Hand-over after the visit to a chain of DIY stores

They want a hand rivet gun for home users who fix gutters, sheet panels and trailers, often where only one side can be reached. They expect to sell 50,000 a year. It is a cheap product, hung beside the rivets.

What it must do:
- Set blind rivets to ISO 15977 of 2.4, 3.2, 4.0 and 4.8 mm.
- Work with the nose square to the handles, straight ahead, or anywhere between. The nose must stay where the user puts it.
- Reach into corners: a rivet 15 mm from a wall in front of the nose.
- Draw at least 4 mm of mandrel at each squeeze, so that two squeezes do for most rivets.
- Pull 4.5 kN with no more than 350 N from the hand at the middle of the grips.
- Survive a tough 4.8 mm steel rivet, which takes 7.5 kN, without anything bending for good.
- Span no more than 70 mm over the grips when shut, so that one hand can finish the squeeze.

Size and mass:
- Shut, with the nose square to the handles, it goes into a tray of 320 x 115 x 40 mm.
- 850 g at most, as people use it overhead.

Storage and care:
- The handles must stay shut in the tray.
- Whatever is needed to change rivet size or clean out the jaws must travel on the tool. Their returns desk says that loose bits are lost within a week.
- It will live in damp sheds, among drilling dust, and get a drop of oil at best.

How it is made, and by whom, is open.

## Design

**What the pull asks of the hand**

4.5 kN from 350 N is a ratio of 13 before friction. Pins and wedges under such loads waste a fifth when greased and three tenths when the grease is poor, which asks for 13 / 0.7 = 18.6. With a tenth to spare, I aim for 20 to 21 at the middle of the grips. The strength case is 7.5 kN. The jaws must close below the thinnest mandrel, about 1.45 mm, and open to 3 mm for the thickest.

**Turning the nose without losing the drive**

A cross hinge would tilt the nose, but a drive passing 10 mm from its axis has its path changed by 10 x π/2 = 16 mm over a right angle, more than the whole stroke. I choose a swivel whose axis lies at 45° between nose and handles. Half a turn takes the nose from square to straight ahead, and a push rod on that axis keeps its length at every angle.

Notches would lock the head firmly, but only at set angles. A disc spring gives friction everywhere: 740 N at friction 0.15 resists with about 0.8 N m at its inner rim (radius 7.1 mm) and 0.9 N m under the sleeve's head (8 mm), 1.7 N m in all.

**Two stages of leverage**

The grip's middle is 200 mm behind the lever's pin. If the lever did all the work, even a tool stretched to 320 mm would need an arm of 205 / 20.7 = 9.9 mm. Between an 8 mm pin hole and an 11 mm trunnion hole that leaves 0.4 mm of metal, and the rod would carry the whole pull.

So the lever drives the rod at an arm of 14.85 mm, and a rocker in the head adds 17.7 / 11.5 = 1.54. Together they give 200 / 14.85 x 1.54 = 20.7 with the handles shut, and about 23.5 when open. The lever swings 38.5° and the jaw case travels 6.3 mm.

At 7.5 kN the rod carries 7.5 / 1.54 = 4.9 kN, or about 6 kN with friction. Its ends sit in trunnions, 11 mm round pieces that turn in the lever and the rocker. They move in shallow arcs less than 1 mm off the axis, so the 6.5 mm rod has 0.7 mm of room a side in the swivel. It screws into the heel trunnion, while its head turns in a T-slot in the lever's. It can therefore pull as well as push, and one handle spring returns everything.

**Holding head and frame together**

The rod's thrust tries to part the joint. A hollow shoulder screw, the swivel sleeve, holds it: 6 kN plus the spring's 0.74 kN on 37.6 mm² at the thread relief is 180 MPa, against a yield of 640 if the steel is tempered to class 8.8. Tightening loads the relief too, so its torque has still to be worked out. It is tightened on a thin nut keyed in the head, so the length of its journal, not the fitter, sets the 2.2 mm gap. A hardened wear plate keeps the spring's rim off the soft frame.

**Gripping the mandrel**

Two toothed jaws lie in a 24° cone in the jaw case, so the grip rises with the pull. They close to 1.1 mm. Each nosepiece has a tail just long enough to open them to its own bore, 3.2 mm on the largest; a long tail on the small sizes would waste stroke. Their hexagon is 11 mm across flats and seats on 73 mm² of the head, so 7.5 kN presses it with 103 MPa, against 160 for the alloy's yield. A 9 mm hexagon would leave 38 mm² and 197 MPa. The spent mandrel can fall out at the nose or leave through the pusher's tube and the bored retaining screw.

The rocker's fork lifts the case by its own shoulders. Each R7 lobe carries 3.75 kN on a line about 2.5 mm long, which is near 2800 MPa of contact pressure. Rocker and case are therefore case-hardened 16MnCr5. The jaws are the same steel, at 60 HRC.

**Castings, sheet and small steel**

The head combines a barrel, two rooms and a sloping joint. Built up from pressings it would need several joined pieces; at 50,000 a year a die casting pays. Head and frame are A380 aluminium, 28 mm wide, cored with draft, powder coated and masked at the fits. Handles this long bend the frame at its step about a tenth harder than ones 30 mm shorter, so it is about 21 mm deep there instead of 16. The rocker's pin sits 14 mm behind the nose axis and its fork ends beside the jaw case, so only a thin front wall stands ahead of the case.

The lever is a channel of 3 mm S460MC from a progressive die: steel, because the same channel in the casting alloy would yield at less than half the load. With the hand near the grip's end, 7.5 kN bends it to between 300 and 350 MPa, too near the yield of S355; S460MC leaves at least a quarter to spare. The rocker is investment cast. The jaw case is turned and its cone ground; the jaws are metal injection moulded with their teeth. Pins, rod, sleeve, pusher, retaining screw and nosepieces are cold headed, with rolled threads and grooves, which asks for plain round shapes. Trunnions are cut off and squared on the header. The grips are TPE, moulded on a core and stretched over barbs.

Bought: the M12 x 1 thin nut to DIN 439, the disc spring DIN 2093 C 28, and E-clips to DIN 6799.

**Nothing loose in the shed**

One nosepiece works in the barrel and three screw into collars under the frame. A flat wrench, pinched in the upper grip, has a ring for the nosepieces and a blade for the retaining screw, which is reached through the head's open top. A wire clip hinged in the lower grip holds the handles shut, kept taut by the handle spring.

**Putting it together**

1. Load the jaw case with jaws, pusher, spring and screw. Put the heel trunnion in the rocker.
2. Drop the case into the head, slide the rocker in from below, and fit pin, E-clip, nosepiece and nut.
3. Stack wear plate, disc spring and head on the frame, and tighten the sleeve from behind.
4. Pass the rod through the sleeve and screw it home with thread-locker.
5. Fit the handle spring and its pin.
6. Slide the lever, with its trunnion, upper grip and wrench, over the rod's head, and pin it.
7. Add the lower grip, clip and spare nosepieces.

**Against the brief**

- Rivet sizes: met; four nosepieces, jaws from 1.1 to 3.2 mm.
- Nose angles: met, a full turn; between square and straight ahead the nose also points to one side, by up to 45°. Staying put: to be tested; about 1.7 N m by calculation.
- Corner: met, 11.7 mm from nose axis to the head's front.
- Mandrel drawn: to be tested. Of the 6.3 mm stroke I expect about 4.5 mm to remain after the jaws close and play is taken up.
- Hand force: to be tested. It is 4500 / 20.7 = 217 N without friction. I estimate 217 / 0.8 = 271 N when greased, and 217 / 0.7 = 310 N when the grease is poor, as it will be in most sheds. That leaves a tenth for my guess at the friction and for the handle spring, which isn't in the sum. If a poorly greased sample needs more than 350 N, the ratio must rise, which costs stroke. With the grips 30 mm further forward it would be 310 x 200 / 170 = 365 N, hence the long handles.
- 7.5 kN: missed at single spots. The lever's channel and the nosepiece's seat hold, but I expect the rims of the lever's pin eye, the corners of the frame's step, the corner where the barrel meets the head's cheeks and the hole rims in both castings to bed in. Before release these spots need thicker sections, which have still to be worked out, at a cost in mass and money; a sample must then take 7.5 kN without bending for good. The model below still lacks these sections. The rocker's pin is in doubt too: it carries 11.5 kN, which bends it to about 600 MPa before friction, so it needs a stronger steel than class 8.8 or a larger diameter.
- Span when shut: met, 63 mm at most. Fully open, the grips' middles stand about 180 mm apart, so a squeeze starts with two hands. That is the price of the ratio.
- Tray: met, 315 x 103 x 35 mm over the pins and clip. Mass: met as drawn, about 815 g. That leaves 35 g for the thicker sections, so the changed tool must be weighed.
- Handles staying shut: met by the clip. Tools on board: met.
- Damp and dust: to be tested; there are no seals, only coatings and grease.
- Price: not costed, so not shown to be cheap. Pieces and tooling must be priced for 50,000 a year, and the chain asked for its target.

design.py (build123d, millimetres) builds the pieces and their assembly, and ends with product, the parts list, where each made piece names the folder of its shop programs. Its other words: bodies: what moves as one, the first standing still; joins: how the copies of a body hold; joints: a tree, each at 0 in the pose drawn; after: joints that move first; holds_by: the pair that keeps a setting, or hand, or load; stops: copies that meet at the end of a range; loops: pins that close a linkage; followers: pushed along until they touch; springs: their two ends; order: each copy with the way it comes from, and how far; show: about six seconds of the product at work; stands: false if it is held, hung or bolted down; slack: loose by nature, but captive; along: threaded on before the wire is fixed; in_place: wound, tied or threaded where it sits; yearly: how many are made in a year; spec: the ratings, loads, sizes and flows of such a product. Part 1 of 2:

FILE: design.py
"""Swivel-head hand riveter, clipped shut. The nose axis is x = 0 and the nosepiece's tip z = 0."""
from math import acos, asin, atan2, cos, degrees, hypot, radians, sin, sqrt, tan

from build123d import *


# Axes, as (x, z)
HEAD_PIN, LEVER_PIN, SPRING_PIN = Vector(14, 54.5), Vector(54, 90.5), Vector(82.5, 56.5)
JOINT, JOINT_ANGLE, JOINT_HALF = Vector(46.5, 62), 45, 23.7  # middle, slope and half length of the frame's joint face
OPEN, SQUEEZE = 37, 1.5  # the lever's swing each way from the clipped pose
PLAY = 0.15  # comes off pins, trunnions and sleeve, which are hardened and not ground

# Frame: a die casting, open at the top
WIDTH, HANDLE_W, EDGE_R = 28, 19, 1
FRAME_BACK, FRAME_TOP, FRAME_END, STEP_X, STEP_LEN = 45, 101, 298, 139, 6
FRAME_EDGE = [(72, FRAME_TOP, 8), (98, 74.5, 25), (168, 61, 150)]  # x, z, corner radius
FLOOR, FRAME_WALL, CHEEK, HANDLE_WALL = 4, 6, 4.5, 5  # the wall is the one at the joint; cheeks at their feet
RIB_PITCH, RIB_T, RIB_GAP, RIB_TOP = 18, 5, 10.6, 62  # four ribs hold the handle spring's coil, and stop the lever
COLLAR_X, COLLAR_PITCH, COLLAR_D, COLLAR_H = 100, 16.2, 13.5, 2.5
BOSS_D, BOSS_H = 14.5, 1

# Lever: a channel of sheet
SHEET, BEND_R = 3, 3
LEVER_BACK, LEVER_EDGE = 7.5, [(70, -15.3, 60), (126, -5.8, 80)]  # from the lever pin
LEVER_WEB, LEVER_END, BELLY, EAR_R, EAR_X = 20, 246, (7, 45), 8.5, -16.5
RELIEF, RELIEF_R, EAR_REAR = 8, 12, 5  # the bend's relief is wide and shallow, and sweeps up into the ear

# Grips. Rows: distance from the mouth, height of the ribbed back, depth of the smooth face
GRIP_X, GRIP_R, BAND, BAND_SUNK = 205, 4.5, 4.7, 0.3
GRIP_W, GRIP_TIGHT, LUG_W = 24, 0.25, 12
BARBS, BARB_H, BARB_LEN = (60, 78), 0.8, 8  # from the mouth
UPPER_ROWS = [(0, 2.7, 11.8), (33, 3.2, 11.4), (66, 3.8, 11.1), (98, 4, 10.3)]
LOWER_ROWS = [(0, 2.2, 15.2), (32, 2.6, 13.2), (64, 3.4, 11.8), (96, 4.5, 11.2)]
LEVER_DEPTHS = [(0, 10.5), (8, 9.6), (40, 9.6), (LEVER_PIN.X + LEVER_END - GRIP_X, 8.6)]  # of the steel inside
FRAME_DEPTHS = [(0, 13.3), (40, 10.8), (FRAME_END - GRIP_X, 8.6)]
CUFF, GROOVES, GROOVE_X, GROOVE_PITCH, GROOVE_W, GROOVE_DEEP, SWELL = 5, 21, 8.5, 3.7, 1.1, 0.7, 0.7
CLIP_X, CLIP_Z, CLIP_WIRE, CLIP_KNEE, CLIP_STEP = 292, 62.5, 1.6, 12, 5.5
LUG_R, LUG_HOLE, LUG_RIM, LUG_SUNK = 4.3, 3.6, 1.2, 0.6
WRENCH_T, WRENCH_OUT, LIP = 1.5, 10, 1.5
WRENCH_W, WRENCH_BODY, WRENCH_BLADE, WRENCH_LEN = 16, 17, 10, 42

# Head
HEAD_FRONT, HEAD_TOP, HEAD_BOTTOM, CHIN_X, CHIN_Z = -11.7, 76.5, 28, 8, 38
BARREL_D, BARREL_TAPER, BARREL_CONE, NOSE_D, NOSE_Z = 22, 0.3, 11.5, 15, 6
BADGE_AT, BADGE, BADGE_RIM = (27.5, 39), (33, 17.5, 0.4), (29.5, 11.5, 1)
BORE_D, BORE_FLOOR, BORE_TOP, REAR_WALL = 14, 15, 40, 5.5
ROOM_W, ROOM_FRONT, ROOM_REAR, DRAFT, CAST_R = 19, -9, 26, 1.3, 0.6

# Swivel
PLATE_T, PLATE_L, PLATE_W = 1, 45, 26
DISC_D, DISC_BORE, DISC_T, DISC_H = 28, 14.2, 0.8, 1.2  # DIN 2093 C 28: 1.8 high when free, about 740 N as fitted
PEG_AT, PEG_D, PEG_H = 17, 4, 0.6
SLEEVE_D, SLEEVE_BORE, SLEEVE_HEAD, SOCKET = 14, 7.9, (18, 4), (10, 3.5)
SLEEVE_THREAD, SLEEVE_THREAD_LEN, SLEEVE_RELIEF = 12, 7, (10.5, 1.5)  # M12 x 1
NUT_AF, NUT_H = 19, 6  # DIN 439, M12 x 1; its flats are keyed in the head

# Drive
PIN_D, PIN_HEAD, PIN_GROOVE = 8, (11.5, 2), (7, 0.95)  # groove for DIN 6799
SMALL_D, SMALL_HEAD, SMALL_GROOVE = 5, (5.8, 1.6), (4, 0.75)  # spring pin; groove for DIN 6799
PIN_TAIL, PIN_FLOAT = 1.5, 0.3  # beyond the groove, and end float under the clip
TRUNNION_D, CRANK_AT, HEEL_AT = 11, 22, -33.8  # both trunnions lie on the swivel axis, so far from the joint
ROD_D, ROD_HEAD, ROD_SLOT, ROD_SEAT, TEE_PLAY = 6.5, (10, 2.5), 1, 4.5, (0.5, 0.2)  # the seat is measured from the heel's axis
ROD_THREAD, ROD_PITCH, ROD_TAIL, ROD_RELIEF = 5, 0.8, 4, (3.8, 1.2)  # M5
ROCKER_W, FORK_W, HUB_R, HEEL_R, LOBE, LOBE_R, LOBE_NOSE = 18.2, 11.8, 7.5, 8.5, Vector(-11.5, 2), 7, 3.5

# Jaws and their case
CASE_D, CASE_BORE, CASE_MOUTH, CASE_LAND, CONE = 13.8, 9, 5.6, 1, 12
CASE_TOP_D, CASE_COLLAR, CASE_CROWN, CASE_THREAD, FORK_PLAY = 17.5, 2.5, 8.5, 7.5, 0.3  # collar below the fork, crown above it
JAW_LEN, JAW_R, JAW_OUT, JAW_GAP, JAW_BEVELS = 10, 3.4, 1.5, 1.1, (2, 3)  # bevels at 45 degrees
TOOTH_R, TOOTH_PITCH, TOOTH_DEEP = 1.45, 0.8, 0.3
PUSHER_D, PUSHER_H, PUSHER_LEN, TUBE_D, MANDREL_WAY = 8.6, 5, 39, 6, 4
SCREW_D, SCREW_LEN, SCREW_RELIEF, SCREW_HEAD, SCREW_BORE, SCREW_SLOT = 10, 5.5, (8.5, 1.5), (14, 3.2), 6.3, (1.8, 1.5)  # M10 x 1
JAW_SPRING_D, JAW_SPRING_WIRE, LEAD_IN = 8, 0.6, 0.2  # tapped holes are countersunk by LEAD_IN beyond their threads

# Nosepieces, for ISO 15977 blind rivets: rivet size and bore
NOSE_BORES = {2.4: 1.8, 3.2: 2.2, 4.0: 2.7, 4.8: 3.2}
DARK_NOSES = (2.4, 4.0)  # blackened, to tell them from the next size
HEX_AF, HEX_H, TIP_D, TIP_END_D = 11, 3, 8, 6
NOSE_THREAD, NOSE_PITCH, NOSE_CORE, NOSE_THREAD_LEN, NOSE_RELIEF, TAIL_D = 6, 0.75, 5.2, 8, (5, 1.2), 4.8

# Handle spring
COIL_WIRE, COIL_R, COIL_TURNS, LOWER_LEG, UPPER_LEG = 2.2, 12, 3, 16, 90

# Worked out
ALONG = Vector(1, 0).rotate(Axis.Z, JOINT_ANGLE)  # the swivel axis, from head to frame
ACROSS = ALONG.rotate(Axis.Z, 90)
GAP = PLATE_T + DISC_H
JOURNAL = FRAME_WALL + GAP + REAR_WALL
CRANK, HEEL, ROD_LEN = JOINT + ALONG * CRANK_AT - LEVER_PIN, JOINT + ALONG * HEEL_AT - HEAD_PIN, CRANK_AT - HEEL_AT
ROD_NECK = ROD_SEAT - (ROD_D - ROD_THREAD) / 2


def drive(lever):
    """Turn of the rocker and travel of the jaw case when the lever opens by so many degrees."""
    reach = LEVER_PIN + CRANK.rotate(Axis.Z, lever) - HEAD_PIN
    spread = acos((HEEL.length ** 2 + reach.length ** 2 - ROD_LEN ** 2) / (2 * HEEL.length * reach.length))
    rocker = degrees(atan2(reach.Y, reach.X) - spread - atan2(HEEL.Y, HEEL.X))
    return rocker, LOBE.rotate(Axis.Z, rocker).Y - LOBE.Y


CASE_Z = BORE_FLOOR - drive(OPEN)[1]
SHOULDER = HEAD_PIN.Y + LOBE.Y + LOBE_R - CASE_Z  # of the jaw case, where the fork lifts it
RECESS_H, FLATS_AF = 2 * LOBE_R + FORK_PLAY, FORK_W - FORK_PLAY
CASE_STEP, CASE_LEN = SHOULDER - RECESS_H - CASE_COLLAR, SHOULDER + CASE_CROWN
SCREW_Z = CASE_Z + CASE_LEN
PUSHER_TIP = MANDREL_WAY / 2 + 0.25
PUSHER_Z = CASE_Z - JAW_OUT + JAW_LEN - JAW_BEVELS[1] + PUSHER_TIP
JAW_SPRING_LEN = SCREW_Z - SCREW_LEN - PUSHER_Z - PUSHER_H
COLLARS = [COLLAR_X + k * COLLAR_PITCH for k in range(3)]
PIN_GRIP = WIDTH + 2 * BOSS_H
COIL_AT = SPRING_PIN + Vector(0, COIL_R - (COIL_WIRE + SMALL_D - PLAY) / 2)  # the handle spring's legs lift its coil against the pin
WRENCH_TILT = degrees(atan2(LEVER_DEPTHS[0][1] - LEVER_DEPTHS[1][1], LEVER_DEPTHS[1][0]))


def on_joint(along, across):
    return JOINT + ALONG * along + ACROSS * across


def xyz(point, y=0):
    return (point.X, y, point.Y)


SWIVEL = Pos(xyz(JOINT)) * Rot(0, 90 - JOINT_ANGLE, 0)  # z along the swivel axis, x down the joint face


def outline(*corners):
    """A face from corners (x, y) or (x, y, radius)."""
    corners = [(c.X, c.Y) if isinstance(c, Vector) else c for c in corners]
    with BuildSketch() as face:
        Polygon(*[c[:2] for c in corners], align=None)
        for x, y, radius in (c for c in corners if len(c) == 3):
            fillet(face.vertices().sort_by_distance((x, y, 0))[0], radius)
    return face.sketch if face.faces()[0].normal_at().Z > 0 else Sketch([-face.faces()[0]])


def mirrored(half):
    """A whole outline from its corners on the +y side."""
    return [(x, -y, *radius) for x, y, *radius in half] + half[::-1]


def turned(*profile):
    """A piece of revolution about z from corners (r, z)."""
    with BuildPart() as body:
        with BuildSketch(Plane.XZ):
            add(outline(*profile))
        revolve(axis=Axis.Z)
    return body.part


def cross_holes(*holes):
    """Bores through both cheeks, each (place, diameter)."""
    with BuildPart() as bores:
        with BuildSketch(Plane.XZ):
            for place, d in holes:
                with Locations(place):
                    Circle(d / 2)
        extrude(amount=WIDTH, both=True)
    return bores.part


def pin_bosses(place):
    with BuildPart() as bosses:
        for side in (1, -1):
            with BuildSketch(Plane(xyz(place, side * WIDTH / 2), z_dir=(0, side, 0))):
                Circle(BOSS_D / 2)
            extrude(amount=BOSS_H, taper=20)
    return bosses.part


def bolt_profile(d, length, head, tip=0.5):
    """A shank along -z under a flat head (diameter, height) with a broken edge."""
    r, high = head[0] / 2, head[1]
    return [(0, -length), (d / 2 - tip, -length), (d / 2, tip - length), (d / 2, 0), (r, 0), (r, high - 0.4), (r - 0.4, high), (0, high)]


def grooved(profile, top, groove):
    """A round piece with a groove (diameter, width) below z = top: for a clip, or to end a thread so that its shoulder seats."""
    r, wide = groove[0] / 2, groove[1]
    with BuildPart() as body:
        add(turned(*profile))
        add(turned((r, top - wide), (2 * r, top - wide), (2 * r, top), (r, top)), mode=Mode.SUBTRACT)
    return body.part


def tapped(d, depth):
    """A tapped hole along +z from its countersunk mouth."""
    return turned((0, 0), (d / 2 + LEAD_IN, 0), (d / 2, LEAD_IN), (d / 2, depth), (0, depth))


# ---------------------------------------------------------------- head

def head_side():
    top = on_joint(-GAP, (HEAD_TOP - on_joint(-GAP, 0).Y) / ACROSS.Y)
    corner = on_joint(-GAP, -JOINT_HALF)
    belly = corner - ALONG * ((corner.Y - HEAD_BOTTOM) / ALONG.Y)
    return [Vector(HEAD_FRONT - 1, HEAD_TOP), top, corner, belly, Vector(CHIN_X, HEAD_BOTTOM), Vector(HEAD_FRONT - 1, CHIN_Z)]


def barrel():
    r = BARREL_D / 2
    return Rot(0, 0, 90) * turned((0, NOSE_Z), (NOSE_D / 2, NOSE_Z, 0.8), (r - BARREL_TAPER, BARREL_CONE, 2), (r + BARREL_TAPER, BORE_TOP), (0, BORE_TOP))


def head_rooms():
    """The room for the jaw case, open at the top, and the room for heel and nut, open underneath."""
    wall, behind, slope = on_joint(-GAP - REAR_WALL, 0), BARREL_D / 2 + 1, tan(radians(DRAFT))
    wall_top, wall_end, floor_end = wall + ACROSS * ((ROOM_REAR - wall.X) / ACROSS.X), wall - ACROSS * 40, CHIN_X + 1.5
    with BuildPart() as upper:
        with BuildSketch(Plane.XY.offset(BORE_TOP)):
            add(outline(*mirrored([(ROOM_FRONT, ROOM_W / 2, -ROOM_FRONT), (ROOM_REAR, ROOM_W / 2)])))
        extrude(amount=HEAD_TOP + 1 - BORE_TOP, taper=-DRAFT)
        fillet(upper.faces().sort_by(Axis.Z)[0].edges().filter_by(lambda e: e.center().X < ROOM_REAR - 1), CAST_R)
        with BuildSketch(Plane.XY.offset(BORE_TOP)):  # the fillet ends with the floor, clear of the rocker
            add(outline(*mirrored([(floor_end, ROOM_W / 2), (ROOM_REAR, ROOM_W / 2)])))
        extrude(amount=HEAD_TOP + 1 - BORE_TOP, taper=-DRAFT)
        split(bisect_by=Plane((behind, 0, BORE_TOP), z_dir=(BORE_TOP - wall_top.Y, 0, ROOM_REAR - behind)))
    with BuildPart() as lower:
        with BuildSketch(Plane.XZ):
            add(outline((behind, BORE_TOP), (floor_end, BORE_TOP), (CHIN_X + 0.7, HEAD_BOTTOM - 1), (wall_end.X, HEAD_BOTTOM - 1), wall_end, wall_top))
        extrude(amount=WIDTH, both=True)
        with BuildSketch(Plane.ZY):
            add(outline(*mirrored([(z, NUT_AF / 2 + 0.25 + (wall.Y + 4 - z) * slope) for z in (0, HEAD_TOP)])))
        extrude(amount=100, both=True, mode=Mode.INTERSECT)
        fillet(lower.edges().sort_by(SortBy.LENGTH)[-2:], CAST_R)
        add(barrel(), mode=Mode.SUBTRACT)
    return upper.part, lower.part


def head_body():
    with BuildPart() as body:
        with BuildSketch(Plane.XY):
            with Locations((HEAD_FRONT + 50, 0)):
                SlotOverall(100, WIDTH)
        extrude(amount=HEAD_TOP + 1)
        with BuildSketch(Plane.XZ):
            add(outline(*head_side()))
        extrude(amount=WIDTH, both=True, mode=Mode.INTERSECT)
        fillet([e for e in body.edges() if e.length > 1 and not (e.geom_type == GeomType.LINE and abs(e.tangent_at().Z) > 0.99)], CAST_R)
        add(barrel())
        add(pin_bosses(HEAD_PIN))
        with BuildSketch(Plane.XZ.offset(WIDTH / 2)):  # badge
            with Locations(BADGE_AT):
                RectangleRounded(*BADGE[:2], 0.8)
        extrude(amount=BADGE[2], taper=20)
        with BuildSketch(Plane.XZ.offset(WIDTH / 2 + BADGE[2])):
            with Locations(BADGE_AT):
                SlotOverall(*BADGE_RIM[:2])
                SlotOverall(*[size - 2 * BADGE_RIM[2] for size in BADGE_RIM[:2]], mode=Mode.SUBTRACT)
        extrude(amount=BOSS_H - BADGE[2])
    return body.part


def make_head():
    with BuildPart() as head:
        add(head_body())
        add(head_rooms(), mode=Mode.SUBTRACT)
        with Locations((0, 0, HEAD_TOP)):
            Hole(BORE_D / 2, HEAD_TOP - BORE_FLOOR)
        add(Pos(0, 0, NOSE_Z) * tapped(NOSE_THREAD, BORE_FLOOR), mode=Mode.SUBTRACT)
        add(cross_holes((HEAD_PIN, PIN_D)), mode=Mode.SUBTRACT)
        with Locations(SWIVEL):
            Hole(SLEEVE_D / 2, GAP + REAR_WALL + 1)
    return head.part


def rocker_arm():
    back, throat = HEEL.normalized().rotate(Axis.Z, 90), LOBE - Vector(0, LOBE_R - 0.2)
    with BuildSketch() as arm:
        add(outline(throat, (throat.X + 5, throat.Y, 2), HEEL - back * (HEEL_R - 0.2), HEEL + back * (HEEL_R - 0.2), back * (HUB_R - 0.2), LOBE))
        for place, radius in (((0, 0), HUB_R), (LOBE, LOBE_R), (HEEL, HEEL_R)):
            with Locations(place):
                Circle(radius)
        with Locations(Location(LOBE, -drive(OPEN)[0] / 2) * Pos(-LOBE_NOSE, 0)):  # the nose clears the room's round front
            Rectangle(LOBE_R, 3 * LOBE_R, align=(Align.MAX, Align.CENTER), mode=Mode.SUBTRACT)
        fillet(arm.vertices().sort_by_distance((LOBE.X / 2, HUB_R, 0))[0], 2)
    return arm.sketch


def rocker_fork():
    with BuildPart() as fork:
        with Locations((0, 0, HEEL.Y - TRUNNION_D / 2 - 0.2)):
            Box(60, FORK_W, 60, align=(Align.CENTER, Align.CENTER, Align.MIN))
        fillet(fork.edges().filter_by(Axis.X), CAST_R)
    return fork.part


def rocker_blank():
    """Two arms, joined under the heel; their lobes lie in the jaw case's recesses."""
    with BuildPart() as rocker:
        with BuildSketch(Plane.XZ):
            add(rocker_arm())
        extrude(amount=ROCKER_W / 2, both=True)
        add(rocker_fork(), mode=Mode.SUBTRACT)
    return rocker.part


def make_rocker():
    with BuildPart() as rocker:
        add(rocker_blank())
        add(cross_holes(((0, 0), PIN_D), (HEEL, TRUNNION_D)), mode=Mode.SUBTRACT)
    return rocker.part


def case_cone():
    return [(CASE_MOUTH / 2, 0), (CASE_MOUTH / 2, CASE_LAND), (CASE_BORE / 2, CASE_LAND + (CASE_BORE - CASE_MOUTH) / 2 / tan(radians(CONE)))]


def make_jaw_case():
    """The fork lies in two recesses: it lifts the case, drives it down, and keeps it from turning with its screw."""
    r, top = CASE_D / 2, CASE_TOP_D / 2
    with BuildPart() as case:
        add(turned(*case_cone()[::-1], (r - 0.5, 0), (r, 0.5), (r, CASE_STEP, 0.4), (top, CASE_STEP), (top, CASE_LEN), (CASE_BORE / 2, CASE_LEN)))
        add(Pos(0, 0, CASE_LEN) * Rot(180, 0, 0) * tapped(SCREW_D, CASE_THREAD), mode=Mode.SUBTRACT)
        with Locations((0, 0, SHOULDER - RECESS_H / 2)), GridLocations(0, FLATS_AF + CASE_TOP_D, 1, 2):
            Box(CASE_TOP_D, CASE_TOP_D, RECESS_H, mode=Mode.SUBTRACT)
    return case.part


def jaw_cone(stock=0):
    slope = tan(radians(CONE))
    front = CASE_MOUTH / 2 - (CASE_LAND + JAW_OUT) * slope + stock
    return [(front, 0), (JAW_R, (JAW_R - front) / slope)]


def jaw_bevels():
    """Flat wedges at both ends: the cones of nosepiece and pusher spread the jaws by them."""
    with BuildPart() as wedges:
        with BuildSketch(Plane.XZ):
            for z, bevel in zip((0, JAW_LEN), JAW_BEVELS):
                with Locations((0, z)):
                    RegularPolygon(bevel, 4)
        extrude(amount=JAW_LEN, both=True)
    return wedges.part


def make_jaw(stock=0):
    """Half a cone on the +x side, bevelled at both ends, with a toothed groove."""
    teeth = [(TOOTH_R + dr, (k + dz) * TOOTH_PITCH) for k in range(int(JAW_LEN / TOOTH_PITCH) + 1) for dr, dz in ((TOOTH_DEEP, 0), (0, 0.8))]
    with BuildPart() as jaw:
        add(turned((0, 0), *jaw_cone(stock), (JAW_R, JAW_LEN), (0, JAW_LEN)))
        split(bisect_by=Plane.YZ)
        add(jaw_bevels(), mode=Mode.SUBTRACT)
        with Locations((JAW_GAP / 2 - TOOTH_R, 0, 0)):
            add(turned((0, 0), *teeth, (0, teeth[-1][1])), mode=Mode.SUBTRACT)
    return jaw.part


def pusher_profile():
    r, tube = PUSHER_D / 2, TUBE_D / 2
    return [(0, 0), (PUSHER_TIP, 0), (r, r - PUSHER_TIP), (r, PUSHER_H), (tube, PUSHER_H), (tube, PUSHER_LEN - 0.4), (tube - 0.4, PUSHER_LEN), (0, PUSHER_LEN)]


def make_pusher():
    """Its tube leads the spent mandrel through the spring and into the retaining screw."""
    with BuildPart() as pusher:
        add(turned(*pusher_profile()))
        Hole(MANDREL_WAY / 2)
    return pusher.part


def make_jaw_spring():
    """The coil's envelope as fitted."""
    with BuildPart() as spring:
        with BuildSketch():
            Circle(JAW_SPRING_D / 2)
            Circle(JAW_SPRING_D / 2 - JAW_SPRING_WIRE, mode=Mode.SUBTRACT)
        extrude(amount=JAW_SPRING_LEN)
    return spring.part


def make_retaining_screw():
    """It closes the case and backs the jaw spring; the pull doesn't pass through it."""
    with BuildPart() as screw:
        add(grooved(bolt_profile(SCREW_D, SCREW_LEN, SCREW_HEAD), 0, SCREW_RELIEF))
        Hole(SCREW_BORE / 2)
        with Locations((0, 0, SCREW_HEAD[1])):  # slot for the wrench's blade
            Box(2 * SCREW_HEAD[0], SCREW_SLOT[0], 2 * SCREW_SLOT[1], mode=Mode.SUBTRACT)
    return screw.part


def nosepiece_profile(rivet, shank=NOSE_THREAD):
    """The tail is as long as opens the jaws to the bore. The largest size has a straight tip."""
    bore = NOSE_BORES[rivet]
    spread, land, corner = (bore - JAW_GAP) / 2, bore / 2 + 0.25, HEX_AF / sqrt(3)
    top = round(BORE_FLOOR - NOSE_Z - JAW_OUT + spread / tan(radians(CONE)) + JAW_BEVELS[0] + spread - land, 1)
    tip = [(TIP_D / 2 - 0.3, -NOSE_Z), (TIP_D / 2, 0.3 - NOSE_Z)] if rivet == max(NOSE_BORES) else [(TIP_END_D / 2, -NOSE_Z)]
    return [(0, -NOSE_Z), *tip, (TIP_D / 2, -HEX_H), (HEX_AF / 2 - 0.1, -HEX_H), (corner + 0.1, 0.5 - HEX_H), (corner + 0.1, 0), (shank / 2, 0),
            (shank / 2, NOSE_THREAD_LEN - (shank - TAIL_D) / 2), (TAIL_D / 2, NOSE_THREAD_LEN), (TAIL_D / 2, top + land - TAIL_D / 2), (land, top), (0, top)]


def make_nosepiece(rivet):
    with BuildPart() as nosepiece:
        add(grooved(nosepiece_profile(rivet), NOSE_RELIEF[1], NOSE_RELIEF))
        with BuildSketch():
            RegularPolygon(HEX_AF / 2, 6, major_radius=False)
        extrude(amount=20, both=True, mode=Mode.INTERSECT)
        Hole(NOSE_BORES[rivet] / 2)
    return nosepiece.part

# ---------------------------------------------------------------- swivel

def make_wear_plate():
    with BuildPart() as plate:
        with BuildSketch():
            RectangleRounded(PLATE_L, PLATE_W, 3)
            Circle(SLEEVE_D / 2 + 0.1, mode=Mode.SUBTRACT)
        extrude(amount=PLATE_T)
        for z, mode in ((PLATE_T, Mode.ADD), (0, Mode.SUBTRACT)):  # half-sheared peg, keyed in the frame
            with BuildSketch(Plane.XY.offset(z)):
                with Locations((PEG_AT, 0)):
                    Circle(PEG_D / 2)
            extrude(amount=PEG_H, mode=mode)
    return plate.part


def make_disc_spring():
    """As fitted. Its inner rim slides on the wear plate; the outer one, which has twice the leverage, stays put on the head."""
    return turned((DISC_D / 2, 0), (DISC_D / 2, DISC_T), (DISC_BORE / 2, DISC_H), (DISC_BORE / 2, DISC_H - DISC_T))

def sleeve_profile(shank=SLEEVE_THREAD):
    end = bolt_profile(shank, JOURNAL + SLEEVE_THREAD_LEN, SLEEVE_HEAD)[:3]
    return [*end, (shank / 2, -JOURNAL), ((SLEEVE_D - PLAY) / 2, -JOURNAL), *bolt_profile(SLEEVE_D - PLAY, JOURNAL, SLEEVE_HEAD)[3:]]


def make_swivel_sleeve():
    """A hollow shoulder screw: it is tightened on its nut, and the journal's length sets the disc spring."""
    with BuildPart() as sleeve:
        add(grooved(sleeve_profile(), -JOURNAL, SLEEVE_RELIEF))
        Hole(SLEEVE_BORE / 2)
        with BuildSketch(Plane.XY.offset(SLEEVE_HEAD[1])):
            RegularPolygon(SOCKET[0] / 2, 6, major_radius=False)
        extrude(amount=-SOCKET[1], mode=Mode.SUBTRACT)
    return sleeve.part


def make_nut():
    with BuildPart() as nut:
        with BuildSketch():
            RegularPolygon(NUT_AF / 2, 6, major_radius=False)
            Circle(SLEEVE_THREAD / 2, mode=Mode.SUBTRACT)
        extrude(amount=NUT_H)
    return nut.part


# ---------------------------------------------------------------- push rod

def rod_profile(shank=ROD_THREAD):
    """About the heel's axis; the top of its head lies on the axis of the lever's trunnion."""
    end = bolt_profile(shank, ROD_TAIL, ROD_HEAD)[:3]
    head = [(r, z + ROD_LEN - ROD_HEAD[1]) for r, z in bolt_profile(ROD_D, 0, ROD_HEAD)[3:]]
    return [*end, (shank / 2, ROD_SEAT - (ROD_D - shank) / 2), (ROD_D / 2, ROD_SEAT), *head]


def make_push_rod():
    """A link that pushes and pulls: screwed home in the heel's trunnion, led loosely by the sleeve, free to turn in the lever's."""
    with BuildPart() as rod:
        add(grooved(rod_profile(), ROD_NECK, ROD_RELIEF))
        with Locations((0, 0, ROD_LEN)):  # screwdriver slot
            Box(2 * ROD_HEAD[0], ROD_SLOT, 2 * ROD_SLOT, mode=Mode.SUBTRACT)
    return rod.part


def trunnion_profile(length):
    r, end = (TRUNNION_D - PLAY) / 2, length / 2
    return [(0, -end), (r - 0.4, -end), (r, 0.4 - end), (r, end - 0.4), (r - 0.4, end), (0, end)]


def make_heel_trunnion():
    """Tapped across; the rod's shoulder seats in the countersink."""
    r = TRUNNION_D / 2
    with BuildPart() as trunnion:
        add(turned(*trunnion_profile(ROCKER_W)))
        with Locations(Plane.YZ.offset(r)):
            CounterSinkHole(ROD_THREAD / 2, ROD_D / 2 + r - ROD_SEAT, TRUNNION_D, 90)
    return trunnion.part


def make_lever_trunnion():
    """A T-slot across it takes the rod's head."""
    with BuildPart() as trunnion:
        add(turned(*trunnion_profile(HANDLE_W)))
        for wide, deep in ((ROD_D, TRUNNION_D), (ROD_HEAD[0], ROD_HEAD[1] + TEE_PLAY[1])):
            Box(deep, 2 * TRUNNION_D, wide + TEE_PLAY[0], align=(Align.MAX, Align.CENTER, Align.CENTER), mode=Mode.SUBTRACT)
    return trunnion.part


# ---------------------------------------------------------------- frame and lever

def barb_notches(depths):
    """Notches in a handle's edge, as (distance from the grip's mouth, depth); the stretched grip sinks into them."""
    return [[(x + dx, row_at(depths, x + dx)[0] + rise) for dx, rise in ((-2 * BARB_LEN, BARB_H), (0, -BARB_H), (0, BARB_H))] for x in BARBS]


def frame_side():
    corner = on_joint(0, JOINT_HALF)
    foot, peak = corner + ACROSS * ((FRAME_BACK - corner.Y) / ACROSS.Y), corner + ALONG * ((FRAME_TOP - corner.Y) / ALONG.Y)
    *handle, end = [(GRIP_X + x, FRAME_BACK + depth) for x, depth in FRAME_DEPTHS]
    return [(foot.X, foot.Y, 1.5), (FRAME_END, FRAME_BACK, 4), (*end, 4), *[(*corner, 100) for corner in handle[::-1]], *FRAME_EDGE[::-1],
            (peak.X, peak.Y, 1.5), (corner.X, corner.Y, 1.3)]


def frame_plan(cheek=0, wall=0):
    """From above, stepped in toward the handle; with the walls' thicknesses, the floor inside."""
    x, wide, narrow = STEP_X - cheek / 2, WIDTH / 2 - cheek, HANDLE_W / 2 - wall
    return outline(*mirrored([(0, wide), (x, wide, 2), (x + STEP_LEN, narrow, 2), (FRAME_END + 10, narrow)]))


def frame_room():
    """Open at the top, behind the joint's wall."""
    with BuildPart() as room:
        with BuildSketch(Plane.XY.offset(FRAME_BACK + FLOOR)):
            add(frame_plan(CHEEK, HANDLE_WALL))
        extrude(amount=FRAME_TOP - FRAME_BACK, taper=-DRAFT)
        with BuildSketch(Plane.XY.offset(FRAME_BACK + FLOOR)):
            with Locations((SPRING_PIN.X, 0)), GridLocations(RIB_PITCH, RIB_GAP + HANDLE_W, 2, 2):
                RectangleRounded(RIB_T, HANDLE_W, EDGE_R)
        extrude(amount=RIB_TOP - FRAME_BACK - FLOOR, taper=DRAFT, mode=Mode.SUBTRACT)
        fillet([e for e in room.edges().filter_by_position(Axis.Z, FRAME_BACK + FLOOR + 1, RIB_TOP - 1) if abs(e.center().Y) > WIDTH / 2 - CHEEK], EDGE_R)
        split(bisect_by=Plane(SWIVEL).offset(FRAME_WALL))
        floor, wall = room.faces().sort_by(Axis.Z)[0], room.faces().filter_by(Plane(SWIVEL))[0]
        fillet([e for e in floor.edges() + wall.edges() if abs(e.center().Y) > 1], CAST_R)
    return room.part


def frame_casting():
    with BuildPart() as frame:
        with BuildSketch():
            add(frame_plan())
        extrude(amount=FRAME_TOP + 1)
        with BuildSketch(Plane.XZ):
            add(outline(*frame_side()))
        extrude(amount=WIDTH, both=True, mode=Mode.INTERSECT)
        fillet([e for e in frame.edges() if abs(e.center().Y) > 1 and (e.length < 10 or abs(e.tangent_at().Z) < 0.999)], EDGE_R)
        add(pin_bosses(LEVER_PIN))
        with Locations(*[(x, 0, FRAME_BACK) for x in COLLARS]):  # for the spare nosepieces
            add(turned((0, -COLLAR_H), (COLLAR_D / 2 - 0.1, -COLLAR_H, 1.2), (COLLAR_D / 2, 1), (0, 1)))
        with BuildSketch(Plane.XZ):
            for notch in barb_notches(FRAME_DEPTHS):
                add(outline(*[(GRIP_X + x, FRAME_BACK + depth) for x, depth in notch]))
        extrude(amount=WIDTH, both=True, mode=Mode.SUBTRACT)
        add(frame_room(), mode=Mode.SUBTRACT)
    return frame.part


def make_frame():
    with BuildPart() as frame:
        add(frame_casting())
        add(cross_holes((LEVER_PIN, PIN_D), (SPRING_PIN, SMALL_D)), mode=Mode.SUBTRACT)
        with Locations(*[(x, 0, FRAME_BACK - COLLAR_H) for x in COLLARS]):
            add(tapped(NOSE_THREAD, COLLAR_H + FLOOR), mode=Mode.SUBTRACT)
        with Locations(SWIVEL):
            Hole(SLEEVE_D / 2, FRAME_WALL + 1)
            with Locations((PEG_AT, 0)):
                Hole(PEG_D / 2 + 0.1, FRAME_WALL + 1)
    return frame.part


def lever_cheek():
    """One cheek below its bend, about the lever pin. Its belly closes flat on the frame's ribs, and never leaves the spring's coil."""
    top = LEVER_BACK - BEND_R - SHEET
    *handle, end = [(GRIP_X + x - LEVER_PIN.X, LEVER_BACK - depth) for x, depth in LEVER_DEPTHS]
    front, rear = (Vector(x, RIB_TOP - LEVER_PIN.Y).rotate(Axis.Z, SQUEEZE) for x in BELLY)
    ear, notch = LEVER_WEB - RELIEF, top - SHEET / 2
    with BuildSketch() as cheek:
        add(outline((LEVER_WEB, top), (LEVER_WEB, notch, 1.4), (ear, notch, RELIEF_R), (EAR_REAR, EAR_R, EAR_R), (EAR_X, EAR_R, EAR_R), (front.X, front.Y, 6), (rear.X, rear.Y, 25),
                    *LEVER_EDGE, *handle, (*end, 1.5), (LEVER_END, top)))
        for barb in barb_notches(LEVER_DEPTHS):
            add(outline(*[(GRIP_X + x - LEVER_PIN.X, LEVER_BACK - depth) for x, depth in barb]), mode=Mode.SUBTRACT)
    return cheek.sketch


def make_lever():
    half, top = HANDLE_W / 2, LEVER_BACK - BEND_R - SHEET
    with BuildPart() as lever:
        with BuildSketch(Plane.YZ.offset(LEVER_WEB)):
            inside = half - SHEET
            add(outline((half, top - 1), (half, LEVER_BACK, BEND_R + SHEET), (-half, LEVER_BACK, BEND_R + SHEET), (-half, top - 1),
                        (-inside, top - 1), (-inside, LEVER_BACK - SHEET, BEND_R), (inside, LEVER_BACK - SHEET, BEND_R), (inside, top - 1)))
        extrude(amount=LEVER_END - LEVER_WEB)
        with BuildSketch(Plane.XZ.offset(half - SHEET), Plane.XZ.offset(-half)):
            add(lever_cheek())
        extrude(amount=SHEET)
        add(cross_holes(((0, 0), PIN_D), (CRANK, TRUNNION_D)), mode=Mode.SUBTRACT)
    return lever.part


def pin_length(grip, groove):
    return grip + groove[1] + PIN_TAIL + PIN_FLOAT


def make_pivot_pin():
    return grooved(bolt_profile(PIN_D - PLAY, pin_length(PIN_GRIP, PIN_GROOVE), PIN_HEAD), -PIN_GRIP - PIN_FLOAT, PIN_GROOVE)


def make_spring_pin():
    r, high = SMALL_HEAD[0] / 2, SMALL_HEAD[1]
    dome = (r * r + (high - 0.3) ** 2) / (2 * (high - 0.3))
    with BuildPart() as pin:
        add(grooved(bolt_profile(SMALL_D - PLAY, pin_length(WIDTH, SMALL_GROOVE), (2 * r, high + 1), 0.3), -WIDTH - PIN_FLOAT, SMALL_GROOVE))
        with BuildSketch(Plane.XZ):
            with BuildLine():
                RadiusArc((0, high), (r, 0.3), dome)
                Polyline((r, 0.3), (r + 1, 0.3), (r + 1, high + 2), (0, high + 2), (0, high))
            make_face()
        revolve(axis=Axis.Z, mode=Mode.SUBTRACT)
    return pin.part


def make_e_clip(groove, outside, thick):
    with BuildPart() as clip:
        with BuildSketch():
            Circle(outside / 2)
            Circle(groove / 2, mode=Mode.SUBTRACT)
        extrude(amount=thick)
        Box(outside, 0.8 * groove, 3 * thick, align=(Align.MIN, Align.CENTER, Align.CENTER), mode=Mode.SUBTRACT)
    return clip.part


# ---------------------------------------------------------------- wire

def reaching(leg, depth):
    """How steeply a leg leaves the coil if its tip lies so far from the coil's middle, on the side that it leaves from."""
    return degrees(asin(depth / hypot(COIL_R, leg)) - atan2(COIL_R, leg))


def handle_spring_path():
    """Wound anticlockwise about z: the coil's angle, then the upper tip, the coil's ends and the lower tip.
    The upper leg lies under the lever's back; the lower one ends on the frame's floor, short of the spare nosepieces."""
    heading_in = 180 + reaching(UPPER_LEG, LEVER_PIN.Y + LEVER_BACK - SHEET - COIL_WIRE / 2 - COIL_AT.Y)
    heading_out = 360 - reaching(LOWER_LEG, COIL_AT.Y - FRAME_BACK - FLOOR - COIL_WIRE / 2)
    angle = 360 * COIL_TURNS + heading_out - heading_in
    high = Vector(0, 0, (COIL_WIRE + 0.1) * angle / 720)
    start, end = Vector(0, -COIL_R).rotate(Axis.Z, heading_in) - high, Vector(0, -COIL_R).rotate(Axis.Z, heading_out) + high
    return angle, [start - Vector(UPPER_LEG, 0).rotate(Axis.Z, heading_in), start, end, end + Vector(LOWER_LEG, 0).rotate(Axis.Z, heading_out)]


def make_handle_spring():
    first, start, end, last = handle_spring_path()[1]
    with BuildPart() as spring:
        with BuildLine() as line:
            Line(first, start)
            add(Helix(COIL_WIRE + 0.1, end.Z - start.Z, COIL_R, (0, 0, start.Z), mode=Mode.PRIVATE).rotate(Axis.Z, degrees(atan2(start.Y, start.X))))
            Line(end, last)
        with BuildSketch(Plane(first, z_dir=start - first)):
            Circle(COIL_WIRE / 2)
        sweep(path=line.wire(), is_frenet=True)
    return spring.part


def clip_corners():
    """Half of the clip as (y, z, bend radius) about its hinge, from its end in the lug to the top."""
    top = LEVER_PIN.Y + LEVER_BACK + row_at(UPPER_ROWS, CLIP_X - GRIP_X)[0] - GROOVE_DEEP + CLIP_WIRE / 2 - CLIP_Z
    wide = GRIP_W / 2 + CLIP_WIRE / 2 + 0.4
    return [(0.8, 0, 0), (wide - CLIP_STEP, 0, 2), (wide - CLIP_STEP, CLIP_KNEE, 3), (wide, CLIP_KNEE + 7, 3), (wide, top, GRIP_R + 0.5)]


def make_handle_clip():
    half = clip_corners()
    corners = half + [(-y, z, r) for y, z, r in half[::-1]]
    with BuildPart() as clip:
        with BuildLine(Plane.YZ) as line:
            FilletPolyline(*[c[:2] for c in corners], radius=[c[2] for c in corners[1:-1]])
        with BuildSketch(Plane((0, half[0][0], 0), z_dir=(0, 1, 0))):
            Circle(CLIP_WIRE / 2)
        sweep(path=line.wire())
    return clip.part


# ---------------------------------------------------------------- grips and wrench

def row_at(rows, x):
    a, b = next(pair for pair in zip(rows, rows[1:]) if x <= pair[1][0])
    return [u + (v - u) * (x - a[0]) / (b[0] - a[0]) for u, v in zip(a[1:], b[1:])]


def grip_section(rows, x, grow=0, lift=0):
    """The outline at x, crowned toward y = 0; grow swells its back and sides, and lift raises its smooth face."""
    back, face = row_at(rows, x)
    half, top, bottom = GRIP_W / 2 + min(grow, 0.25), back + grow, lift - face
    side = [(half, bottom + 0.3, 1.2), (half, top - 0.3, GRIP_R + min(grow, 0))]
    return Plane.YZ.offset(x) * outline((0, bottom), *side, (0, top), *[(-y, z, r) for y, z, r in side[::-1]])


def grip_body(rows):
    """A sleeve from its mouth along x, ribbed side up, about the back of its handle."""
    length, catch = rows[-1][0], CLIP_X - GRIP_X
    grooves = [(GROOVE_X + k * GROOVE_PITCH, GROOVE_W) for k in range(GROOVES)] + [(catch, CLIP_WIRE + 0.4), (catch + 4.5, GROOVE_W)]
    with BuildPart() as grip:
        loft([grip_section(rows, x) for x in (*[row[0] for row in rows[:-1]], length - 2)])
        loft([grip_section(rows, length - x, -grow) for x, grow in ((2, 0), (0.6, 0.6), (0, 2))])
        loft([grip_section(rows, x, grow, 0.5) for x, grow in ((0, SWELL), (CUFF, SWELL), (CUFF + 1.5, -0.3))], ruled=True)
        loft([grip_section(rows, x, grow, 0.5) for x, grow in ((catch - 9, -0.3), (catch - 1, SWELL), (length - 2.5, -0.3))])
        rings = []
        for x, wide in grooves:
            with BuildSketch(Plane.YZ.offset(x)):
                with Locations((0, BAND - row_at(rows, x)[1])):
                    Rectangle(2 * GRIP_W, GRIP_W, align=(Align.CENTER, Align.MIN))
                add(Plane.YZ.offset(x).to_local_coords(grip_section(rows, x, -GROOVE_DEEP)), mode=Mode.SUBTRACT)
            rings.append(extrude(amount=wide / 2, both=True, mode=Mode.PRIVATE))
        add(rings, mode=Mode.SUBTRACT)
        with BuildSketch(Plane.XZ.offset(GRIP_W / 2 - BAND_SUNK), Plane.XZ.offset(BAND_SUNK - GRIP_W / 2 - 1)):  # the smooth band lies below the ribs
            add(outline(*[(x, BAND + 0.1 - face) for x, _, face in rows], (length, -GRIP_W), (0, -GRIP_W)))
        extrude(amount=1, mode=Mode.SUBTRACT)
    return grip.part


def grip_room(depths, r):
    """The room for a handle whose back has corners of radius r, a little tighter than the metal."""
    half = HANDLE_W / 2 - GRIP_TIGHT
    with BuildPart() as room:
        for x, depth in depths:
            with BuildSketch(Plane.YZ.offset(x)):
                add(outline((-half, GRIP_TIGHT - depth), (half, GRIP_TIGHT - depth), (half, -GRIP_TIGHT, r), (-half, -GRIP_TIGHT, r)))
        loft(ruled=True)
    return room.part


def upper_grip_room():
    """A pocket in the floor pinches the wrench against the lever's edges."""
    low, high = GRIP_TIGHT - LEVER_DEPTHS[0][1] - WRENCH_T, 1 - LEVER_DEPTHS[1][1]
    with BuildPart() as room:
        add(grip_room(LEVER_DEPTHS, BEND_R + SHEET))
        with BuildSketch(Plane.XZ):
            add(outline((0, low), ((high - low) / tan(radians(WRENCH_TILT)), high), (0, high)))
        extrude(amount=WRENCH_W / 2 - GRIP_TIGHT, both=True)
    return room.part


def make_upper_grip():
    face = UPPER_ROWS[0][2]
    with BuildPart() as grip:
        add(grip_body(UPPER_ROWS))
        with BuildSketch(Plane.XZ):  # the lip under the wrench
            add(outline((0, 1 - face), (0, -face - LIP), (2, -face - LIP, 3), (22, 1 - face)))
        extrude(amount=WRENCH_W / 2 + 2, both=True, taper=1)
        add(upper_grip_room(), mode=Mode.SUBTRACT)
    return grip.part


def make_lower_grip():
    eye = Vector(CLIP_X - GRIP_X, FRAME_BACK - CLIP_Z + (LUG_HOLE - CLIP_WIRE) / 2)
    with BuildPart() as grip:
        add(grip_body(LOWER_ROWS))
        with BuildSketch(Plane.XZ):  # lug for the clip
            with Locations(eye):
                Circle(LUG_R)
                Rectangle(2 * LUG_R, 7, align=(Align.CENTER, Align.MIN))
        extrude(amount=LUG_W / 2, both=True, taper=2)
        with BuildSketch(Plane.XZ.offset(LUG_W / 2 - LUG_SUNK), Plane.XZ.offset(LUG_SUNK - LUG_W / 2 - 1)):  # its faces are sunk within a rim
            with Locations(eye):
                Circle(LUG_R - LUG_RIM)
                Rectangle(2 * (LUG_R - LUG_RIM), LUG_R, align=(Align.CENTER, Align.MIN))
        extrude(amount=1, mode=Mode.SUBTRACT)
        add(cross_holes((eye, LUG_HOLE)), mode=Mode.SUBTRACT)
        add(grip_room(FRAME_DEPTHS, EDGE_R), mode=Mode.SUBTRACT)
    return grip.part


def make_wrench():
    """A ring for the nosepieces and a blade for the retaining screw."""
    half = [(0, WRENCH_W / 2), (WRENCH_BODY, WRENCH_W / 2, 3), (WRENCH_BODY + 5, WRENCH_BLADE / 2, 3), (WRENCH_LEN, WRENCH_BLADE / 2, 1)]
    with BuildPart() as wrench:
        with BuildSketch():
            add(outline(*mirrored(half)))
            Circle(WRENCH_W / 2)
            RegularPolygon(HEX_AF / 2 + 0.1, 6, major_radius=False, mode=Mode.SUBTRACT)
        extrude(amount=WRENCH_T)
    return wrench.part

if __name__ == "__main__":
    def pin_at(place, y):
        return Pos(xyz(place, y)) * Rot(90, 0, 0)

    pivot_pin, e_clip, jaw = make_pivot_pin(), make_e_clip(PIN_GROOVE[0], 14, 0.9), make_jaw()
    upper = Pos(GRIP_X, 0, LEVER_PIN.Y + LEVER_BACK)
    assembly = Compound(children=[
        Pos() * make_frame(),  # Frame-1
        SWIVEL * Pos(0, 0, -PLATE_T) * make_wear_plate(),  # Wear plate-1
        SWIVEL * Pos(0, 0, -GAP) * make_disc_spring(),  # Disc spring-1
        SWIVEL * Pos(0, 0, FRAME_WALL) * make_swivel_sleeve(),  # Swivel sleeve-1
        SWIVEL * Pos(0, 0, -GAP - REAR_WALL - NUT_H) * make_nut(),  # Lock nut-1
        Pos() * make_head(),  # Head-1
        SWIVEL * Pos(0, 0, HEEL_AT) * make_push_rod(),  # Push rod-1
        pin_at(HEAD_PIN + HEEL, 0) * Rot(0, 0, JOINT_ANGLE) * make_heel_trunnion(),  # Heel trunnion-1
        Pos(xyz(HEAD_PIN)) * make_rocker(),  # Rocker-1
        Pos(0, 0, CASE_Z) * make_jaw_case(),  # Jaw case-1
        *[Pos(0, 0, CASE_Z - JAW_OUT) * Rot(0, 0, turn) * jaw for turn in (0, 180)],  # Jaw
        Pos(0, 0, PUSHER_Z) * make_pusher(),  # Pusher-1
        Pos(0, 0, PUSHER_Z + PUSHER_H) * make_jaw_spring(),  # Jaw spring-1
        Pos(0, 0, SCREW_Z) * make_retaining_screw(),  # Retaining screw-1
        Pos(0, 0, NOSE_Z) * make_nosepiece(4.0),  # Nosepiece 40-1
        Pos(COLLARS[0], 0, FRAME_BACK - COLLAR_H) * make_nosepiece(4.8),  # Nosepiece 48-1
        Pos(COLLARS[1], 0, FRAME_BACK - COLLAR_H) * make_nosepiece(3.2),  # Nosepiece 32-1
        Pos(COLLARS[2], 0, FRAME_BACK - COLLAR_H) * make_nosepiece(2.4),  # Nosepiece 24-1
        Pos(xyz(LEVER_PIN)) * make_lever(),  # Lever-1
        pin_at(LEVER_PIN + CRANK, 0) * Rot(0, 0, JOINT_ANGLE) * make_lever_trunnion(),  # Lever trunnion-1
        *[pin_at(place, -PIN_GRIP / 2) * pivot_pin for place in (LEVER_PIN, HEAD_PIN)],  # Pivot pin
        *[pin_at(place, PIN_GRIP / 2 + PIN_FLOAT + PIN_GROOVE[1]) * e_clip for place in (LEVER_PIN, HEAD_PIN)],  # Pivot clip
        pin_at(SPRING_PIN, -WIDTH / 2) * make_spring_pin(),  # Spring pin-1
        pin_at(SPRING_PIN, WIDTH / 2 + PIN_FLOAT + SMALL_GROOVE[1]) * make_e_clip(SMALL_GROOVE[0], 9, 0.7),  # Spring pin clip-1
        pin_at(COIL_AT, 0) * make_handle_spring(),  # Handle spring-1
        upper * make_upper_grip(),  # Upper grip-1
        Pos(GRIP_X, 0, FRAME_BACK) * Rot(180, 0, 0) * make_lower_grip(),  # Lower grip-1
        Pos(CLIP_X, 0, CLIP_Z) * make_handle_clip(),  # Handle clip-1
        upper * Pos(0, 0, -LEVER_DEPTHS[0][1]) * Rot(0, -WRENCH_TILT, 0) * Pos(-WRENCH_OUT, 0, -WRENCH_T) * make_wrench(),  # Wrench-1
    ])

RED, BRIGHT, BLACK = "#d8202a paint", "nickel", "blackened steel"
MADE = {
    "Frame": ("aluminium A380", RED), "Head": ("aluminium A380", RED),
    "Lever": ("structural steel S460", RED),  # S460MC, the grade for cold forming
    "Wear plate": ("steel C45", BLACK), "Swivel sleeve": ("bolt steel 23MnB4", BLACK), "Push rod": ("bolt steel 23MnB4", BLACK),
    "Lever trunnion": ("alloy steel 42CrMo4", BLACK), "Heel trunnion": ("alloy steel 42CrMo4", BLACK),
    "Rocker": ("case-hardening steel 16MnCr5", BLACK), "Jaw case": ("case-hardening steel 16MnCr5", BLACK), "Jaw": ("case-hardening steel 16MnCr5", "steel"),
    "Pusher": ("bolt steel 23MnB4", BLACK), "Retaining screw": ("bolt steel 23MnB4", BLACK),
    **{f"Nosepiece {10 * rivet:.0f}": ("bolt steel 23MnB4", BLACK if rivet in DARK_NOSES else BRIGHT) for rivet in NOSE_BORES},
    "Pivot pin": ("bolt steel 23MnB4", BRIGHT), "Spring pin": ("bolt steel 23MnB4", BRIGHT),
    "Jaw spring": ("spring steel", BLACK), "Handle spring": ("spring steel", BLACK),
    "Upper grip": ("TPE", "#26282c plastic"), "Lower grip": ("TPE", "#26282c plastic"),
    "Handle clip": ("stainless spring steel 301", "stainless steel"), "Wrench": ("steel C45", "zinc steel"),
}
pieces = {name: {"folder": name.lower().replace(" ", "_"), "material": material, "finish": finish} for name, (material, finish) in MADE.items()}
pieces |= {"Lock nut": {"bought": "thin nut DIN 439, M12 x 1", "material": "steel", "finish": "zinc steel"},
           "Disc spring": {"bought": "disc spring DIN 2093 C 28", "material": "spring steel", "finish": BLACK, "flexible": True},
           "Pivot clip": {"bought": "DIN6799 7"}, "Spring pin clip": {"bought": "DIN6799 4"}}
pieces["Handle spring"]["flexible"] = True


def thread(male, d, pitch, z0, z1, x=0):
    return {"male": male, "d": d, "pitch": pitch, "from": [x, 0, z0], "to": [x, 0, z1]}


for name in pieces:
    if name.startswith("Nosepiece"):
        pieces[name]["threads"] = [thread(True, NOSE_THREAD, NOSE_PITCH, NOSE_RELIEF[1], NOSE_THREAD_LEN)]
pieces["Head"]["threads"] = [thread(False, NOSE_THREAD, NOSE_PITCH, NOSE_Z, BORE_FLOOR)]
pieces["Frame"]["threads"] = [thread(False, NOSE_THREAD, NOSE_PITCH, FRAME_BACK - COLLAR_H, FRAME_BACK + FLOOR, x) for x in COLLARS]
pieces["Jaw case"]["threads"] = [thread(False, SCREW_D, 1, CASE_LEN - CASE_THREAD, CASE_LEN)]
pieces["Retaining screw"]["threads"] = [thread(True, SCREW_D, 1, -SCREW_LEN, -SCREW_RELIEF[1])]
pieces["Swivel sleeve"]["threads"] = [thread(True, SLEEVE_THREAD, 1, -JOURNAL - SLEEVE_THREAD_LEN, -JOURNAL - SLEEVE_RELIEF[1])]
pieces["Lock nut"]["threads"] = [thread(False, SLEEVE_THREAD, 1, 0, NUT_H)]
pieces["Push rod"]["threads"] = [thread(True, ROD_THREAD, ROD_PITCH, -ROD_TAIL, ROD_NECK - ROD_RELIEF[1])]
pieces["Heel trunnion"]["threads"] = [{"male": False, "d": ROD_THREAD, "pitch": ROD_PITCH, "from": [-TRUNNION_D / 2, 0, 0], "to": [ROD_NECK, 0, 0]}]

UP, DOWN, NEAR, FAR, BACK = [0, 0, 1], [0, 0, -1], [0, -1, 0], [0, 1, 0], [1, 0, 0]
IN, OUT = xyz(ALONG), xyz(-ALONG)
ROCKER_RANGE, CASE_RANGE = zip(drive(-SQUEEZE), drive(OPEN))
JAW_LIFT = (CASE_BORE / 2 - JAW_R) / sin(radians(CONE))
upper_tip, lower_tip = (xyz(COIL_AT + tip, -tip.Z) for tip in handle_spring_path()[1][::3])

product = {
    "name": "Swivel-head hand riveter",
    "yearly": 50000,
    "pieces": pieces,
    "bodies": {
        "frame": ["Frame-1"],  # the pins are free to turn in their holes
        "head": ["Head-1", "Swivel sleeve-1", "Lock nut-1", "Disc spring-1", "Pivot pin-2", "Pivot clip-2", "Nosepiece 40-1"],
        "lever": ["Lever-1", "Upper grip-1", "Wrench-1"], "trunnion": ["Lever trunnion-1"],
        "rod": ["Push rod-1", "Heel trunnion-1"], "rocker": ["Rocker-1"], "case": ["Jaw case-1", "Retaining screw-1", "Jaw spring-1"],
        "rear jaw": ["Jaw-1"], "front jaw": ["Jaw-2"], "pusher": ["Pusher-1"], "clip": ["Handle clip-1"],
    },
    "joins": [
        ["Lock nut-1", "Swivel sleeve-1", "glue"], ["Push rod-1", "Heel trunnion-1", "glue"],  # tightened on their shoulders, with thread-locker
        ["Upper grip-1", "Lever-1", "press"], ["Lower grip-1", "Frame-1", "press"],  # stretched on over barbs
        ["Wrench-1", "Upper grip-1", "clamp"],  # pinched in a soft pocket, and pulled out by hand for use
    ],
    "joints": [
        {"name": "clip", "type": "hinge", "on": "frame", "moves": "clip", "at": [CLIP_X, 0, CLIP_Z], "axis": FAR, "range": [-30, 130],
         "slack": True, "after": {"lever": -SQUEEZE}, "holds_by": ["Handle clip-1", "Upper grip-1"]},
        {"name": "lever", "type": "hinge", "on": "frame", "moves": "lever", "at": xyz(LEVER_PIN), "axis": NEAR, "range": [-SQUEEZE, OPEN], "after": {"clip": 130}},
        {"name": "swivel", "type": "hinge", "on": "frame", "moves": "head", "at": xyz(JOINT), "axis": IN, "holds_by": ["Disc spring-1", "Wear plate-1"]},
        {"name": "trunnion", "type": "hinge", "on": "lever", "moves": "trunnion", "at": xyz(LEVER_PIN + CRANK), "axis": NEAR},
        {"name": "rocker", "type": "hinge", "on": "head", "moves": "rocker", "at": xyz(HEAD_PIN), "axis": NEAR, "range": ROCKER_RANGE},
        {"name": "rod", "type": "hinge", "on": "rocker", "moves": "rod", "at": xyz(HEAD_PIN + HEEL), "axis": NEAR},
        {"name": "case", "type": "slide", "on": "head", "moves": "case", "at": [0, 0, CASE_Z], "axis": UP, "range": CASE_RANGE[::-1]},
        *[{"name": jaw, "type": "slide", "on": "case", "moves": jaw, "at": [0, 0, CASE_Z], "axis": [side * sin(radians(CONE)), 0, cos(radians(CONE))],
           "range": [0, JAW_LIFT]} for jaw, side in (("rear jaw", 1), ("front jaw", -1))],
        {"name": "pusher", "type": "slide", "on": "case", "moves": "pusher", "at": [0, 0, PUSHER_Z], "axis": UP, "range": [0, JAW_LIFT]},
    ],
    "loops": [
        # The rod turns and floats in the T-slot, held at the top and the underside of its head; it slides and rocks a little in the sleeve
        *[{"between": ["trunnion", "rod"], "type": "slot", "at": xyz(on_joint(along, 0)), "axis": IN, "along": xyz(ACROSS)} for along in (CRANK_AT, CRANK_AT - ROD_HEAD[1])],
        {"between": ["head", "rod"], "type": "slot", "at": xyz(JOINT), "axis": NEAR, "along": IN},
        # The fork works the case both ways; going down, it first takes up FORK_PLAY
        {"between": ["case", "rocker"], "type": "slot", "at": xyz(HEAD_PIN + LOBE), "axis": NEAR, "along": BACK},
    ],
    "stops": [{"joint": "lever", "at": -SQUEEZE, "between": ["Lever-1", "Frame-1"]},
              {"joint": "lever", "at": OPEN, "between": ["Jaw case-1", "Head-1"]}],
    "followers": [
        {"joint": "rear jaw", "between": ["Jaw-1", "Nosepiece 40-1"], "toward": -1},
        {"joint": "front jaw", "between": ["Jaw-2", "Nosepiece 40-1"], "toward": -1},
        {"joint": "pusher", "between": ["Pusher-1", "Jaw-1"], "toward": -1},
    ],
    "springs": [
        {"copy": "Handle spring-1", "from": ["frame", lower_tip], "to": ["lever", upper_tip]},
        {"copy": "Jaw spring-1", "from": ["case", [0, 0, SCREW_Z - SCREW_LEN]], "to": ["pusher", [0, 0, PUSHER_Z + PUSHER_H]]},
    ],
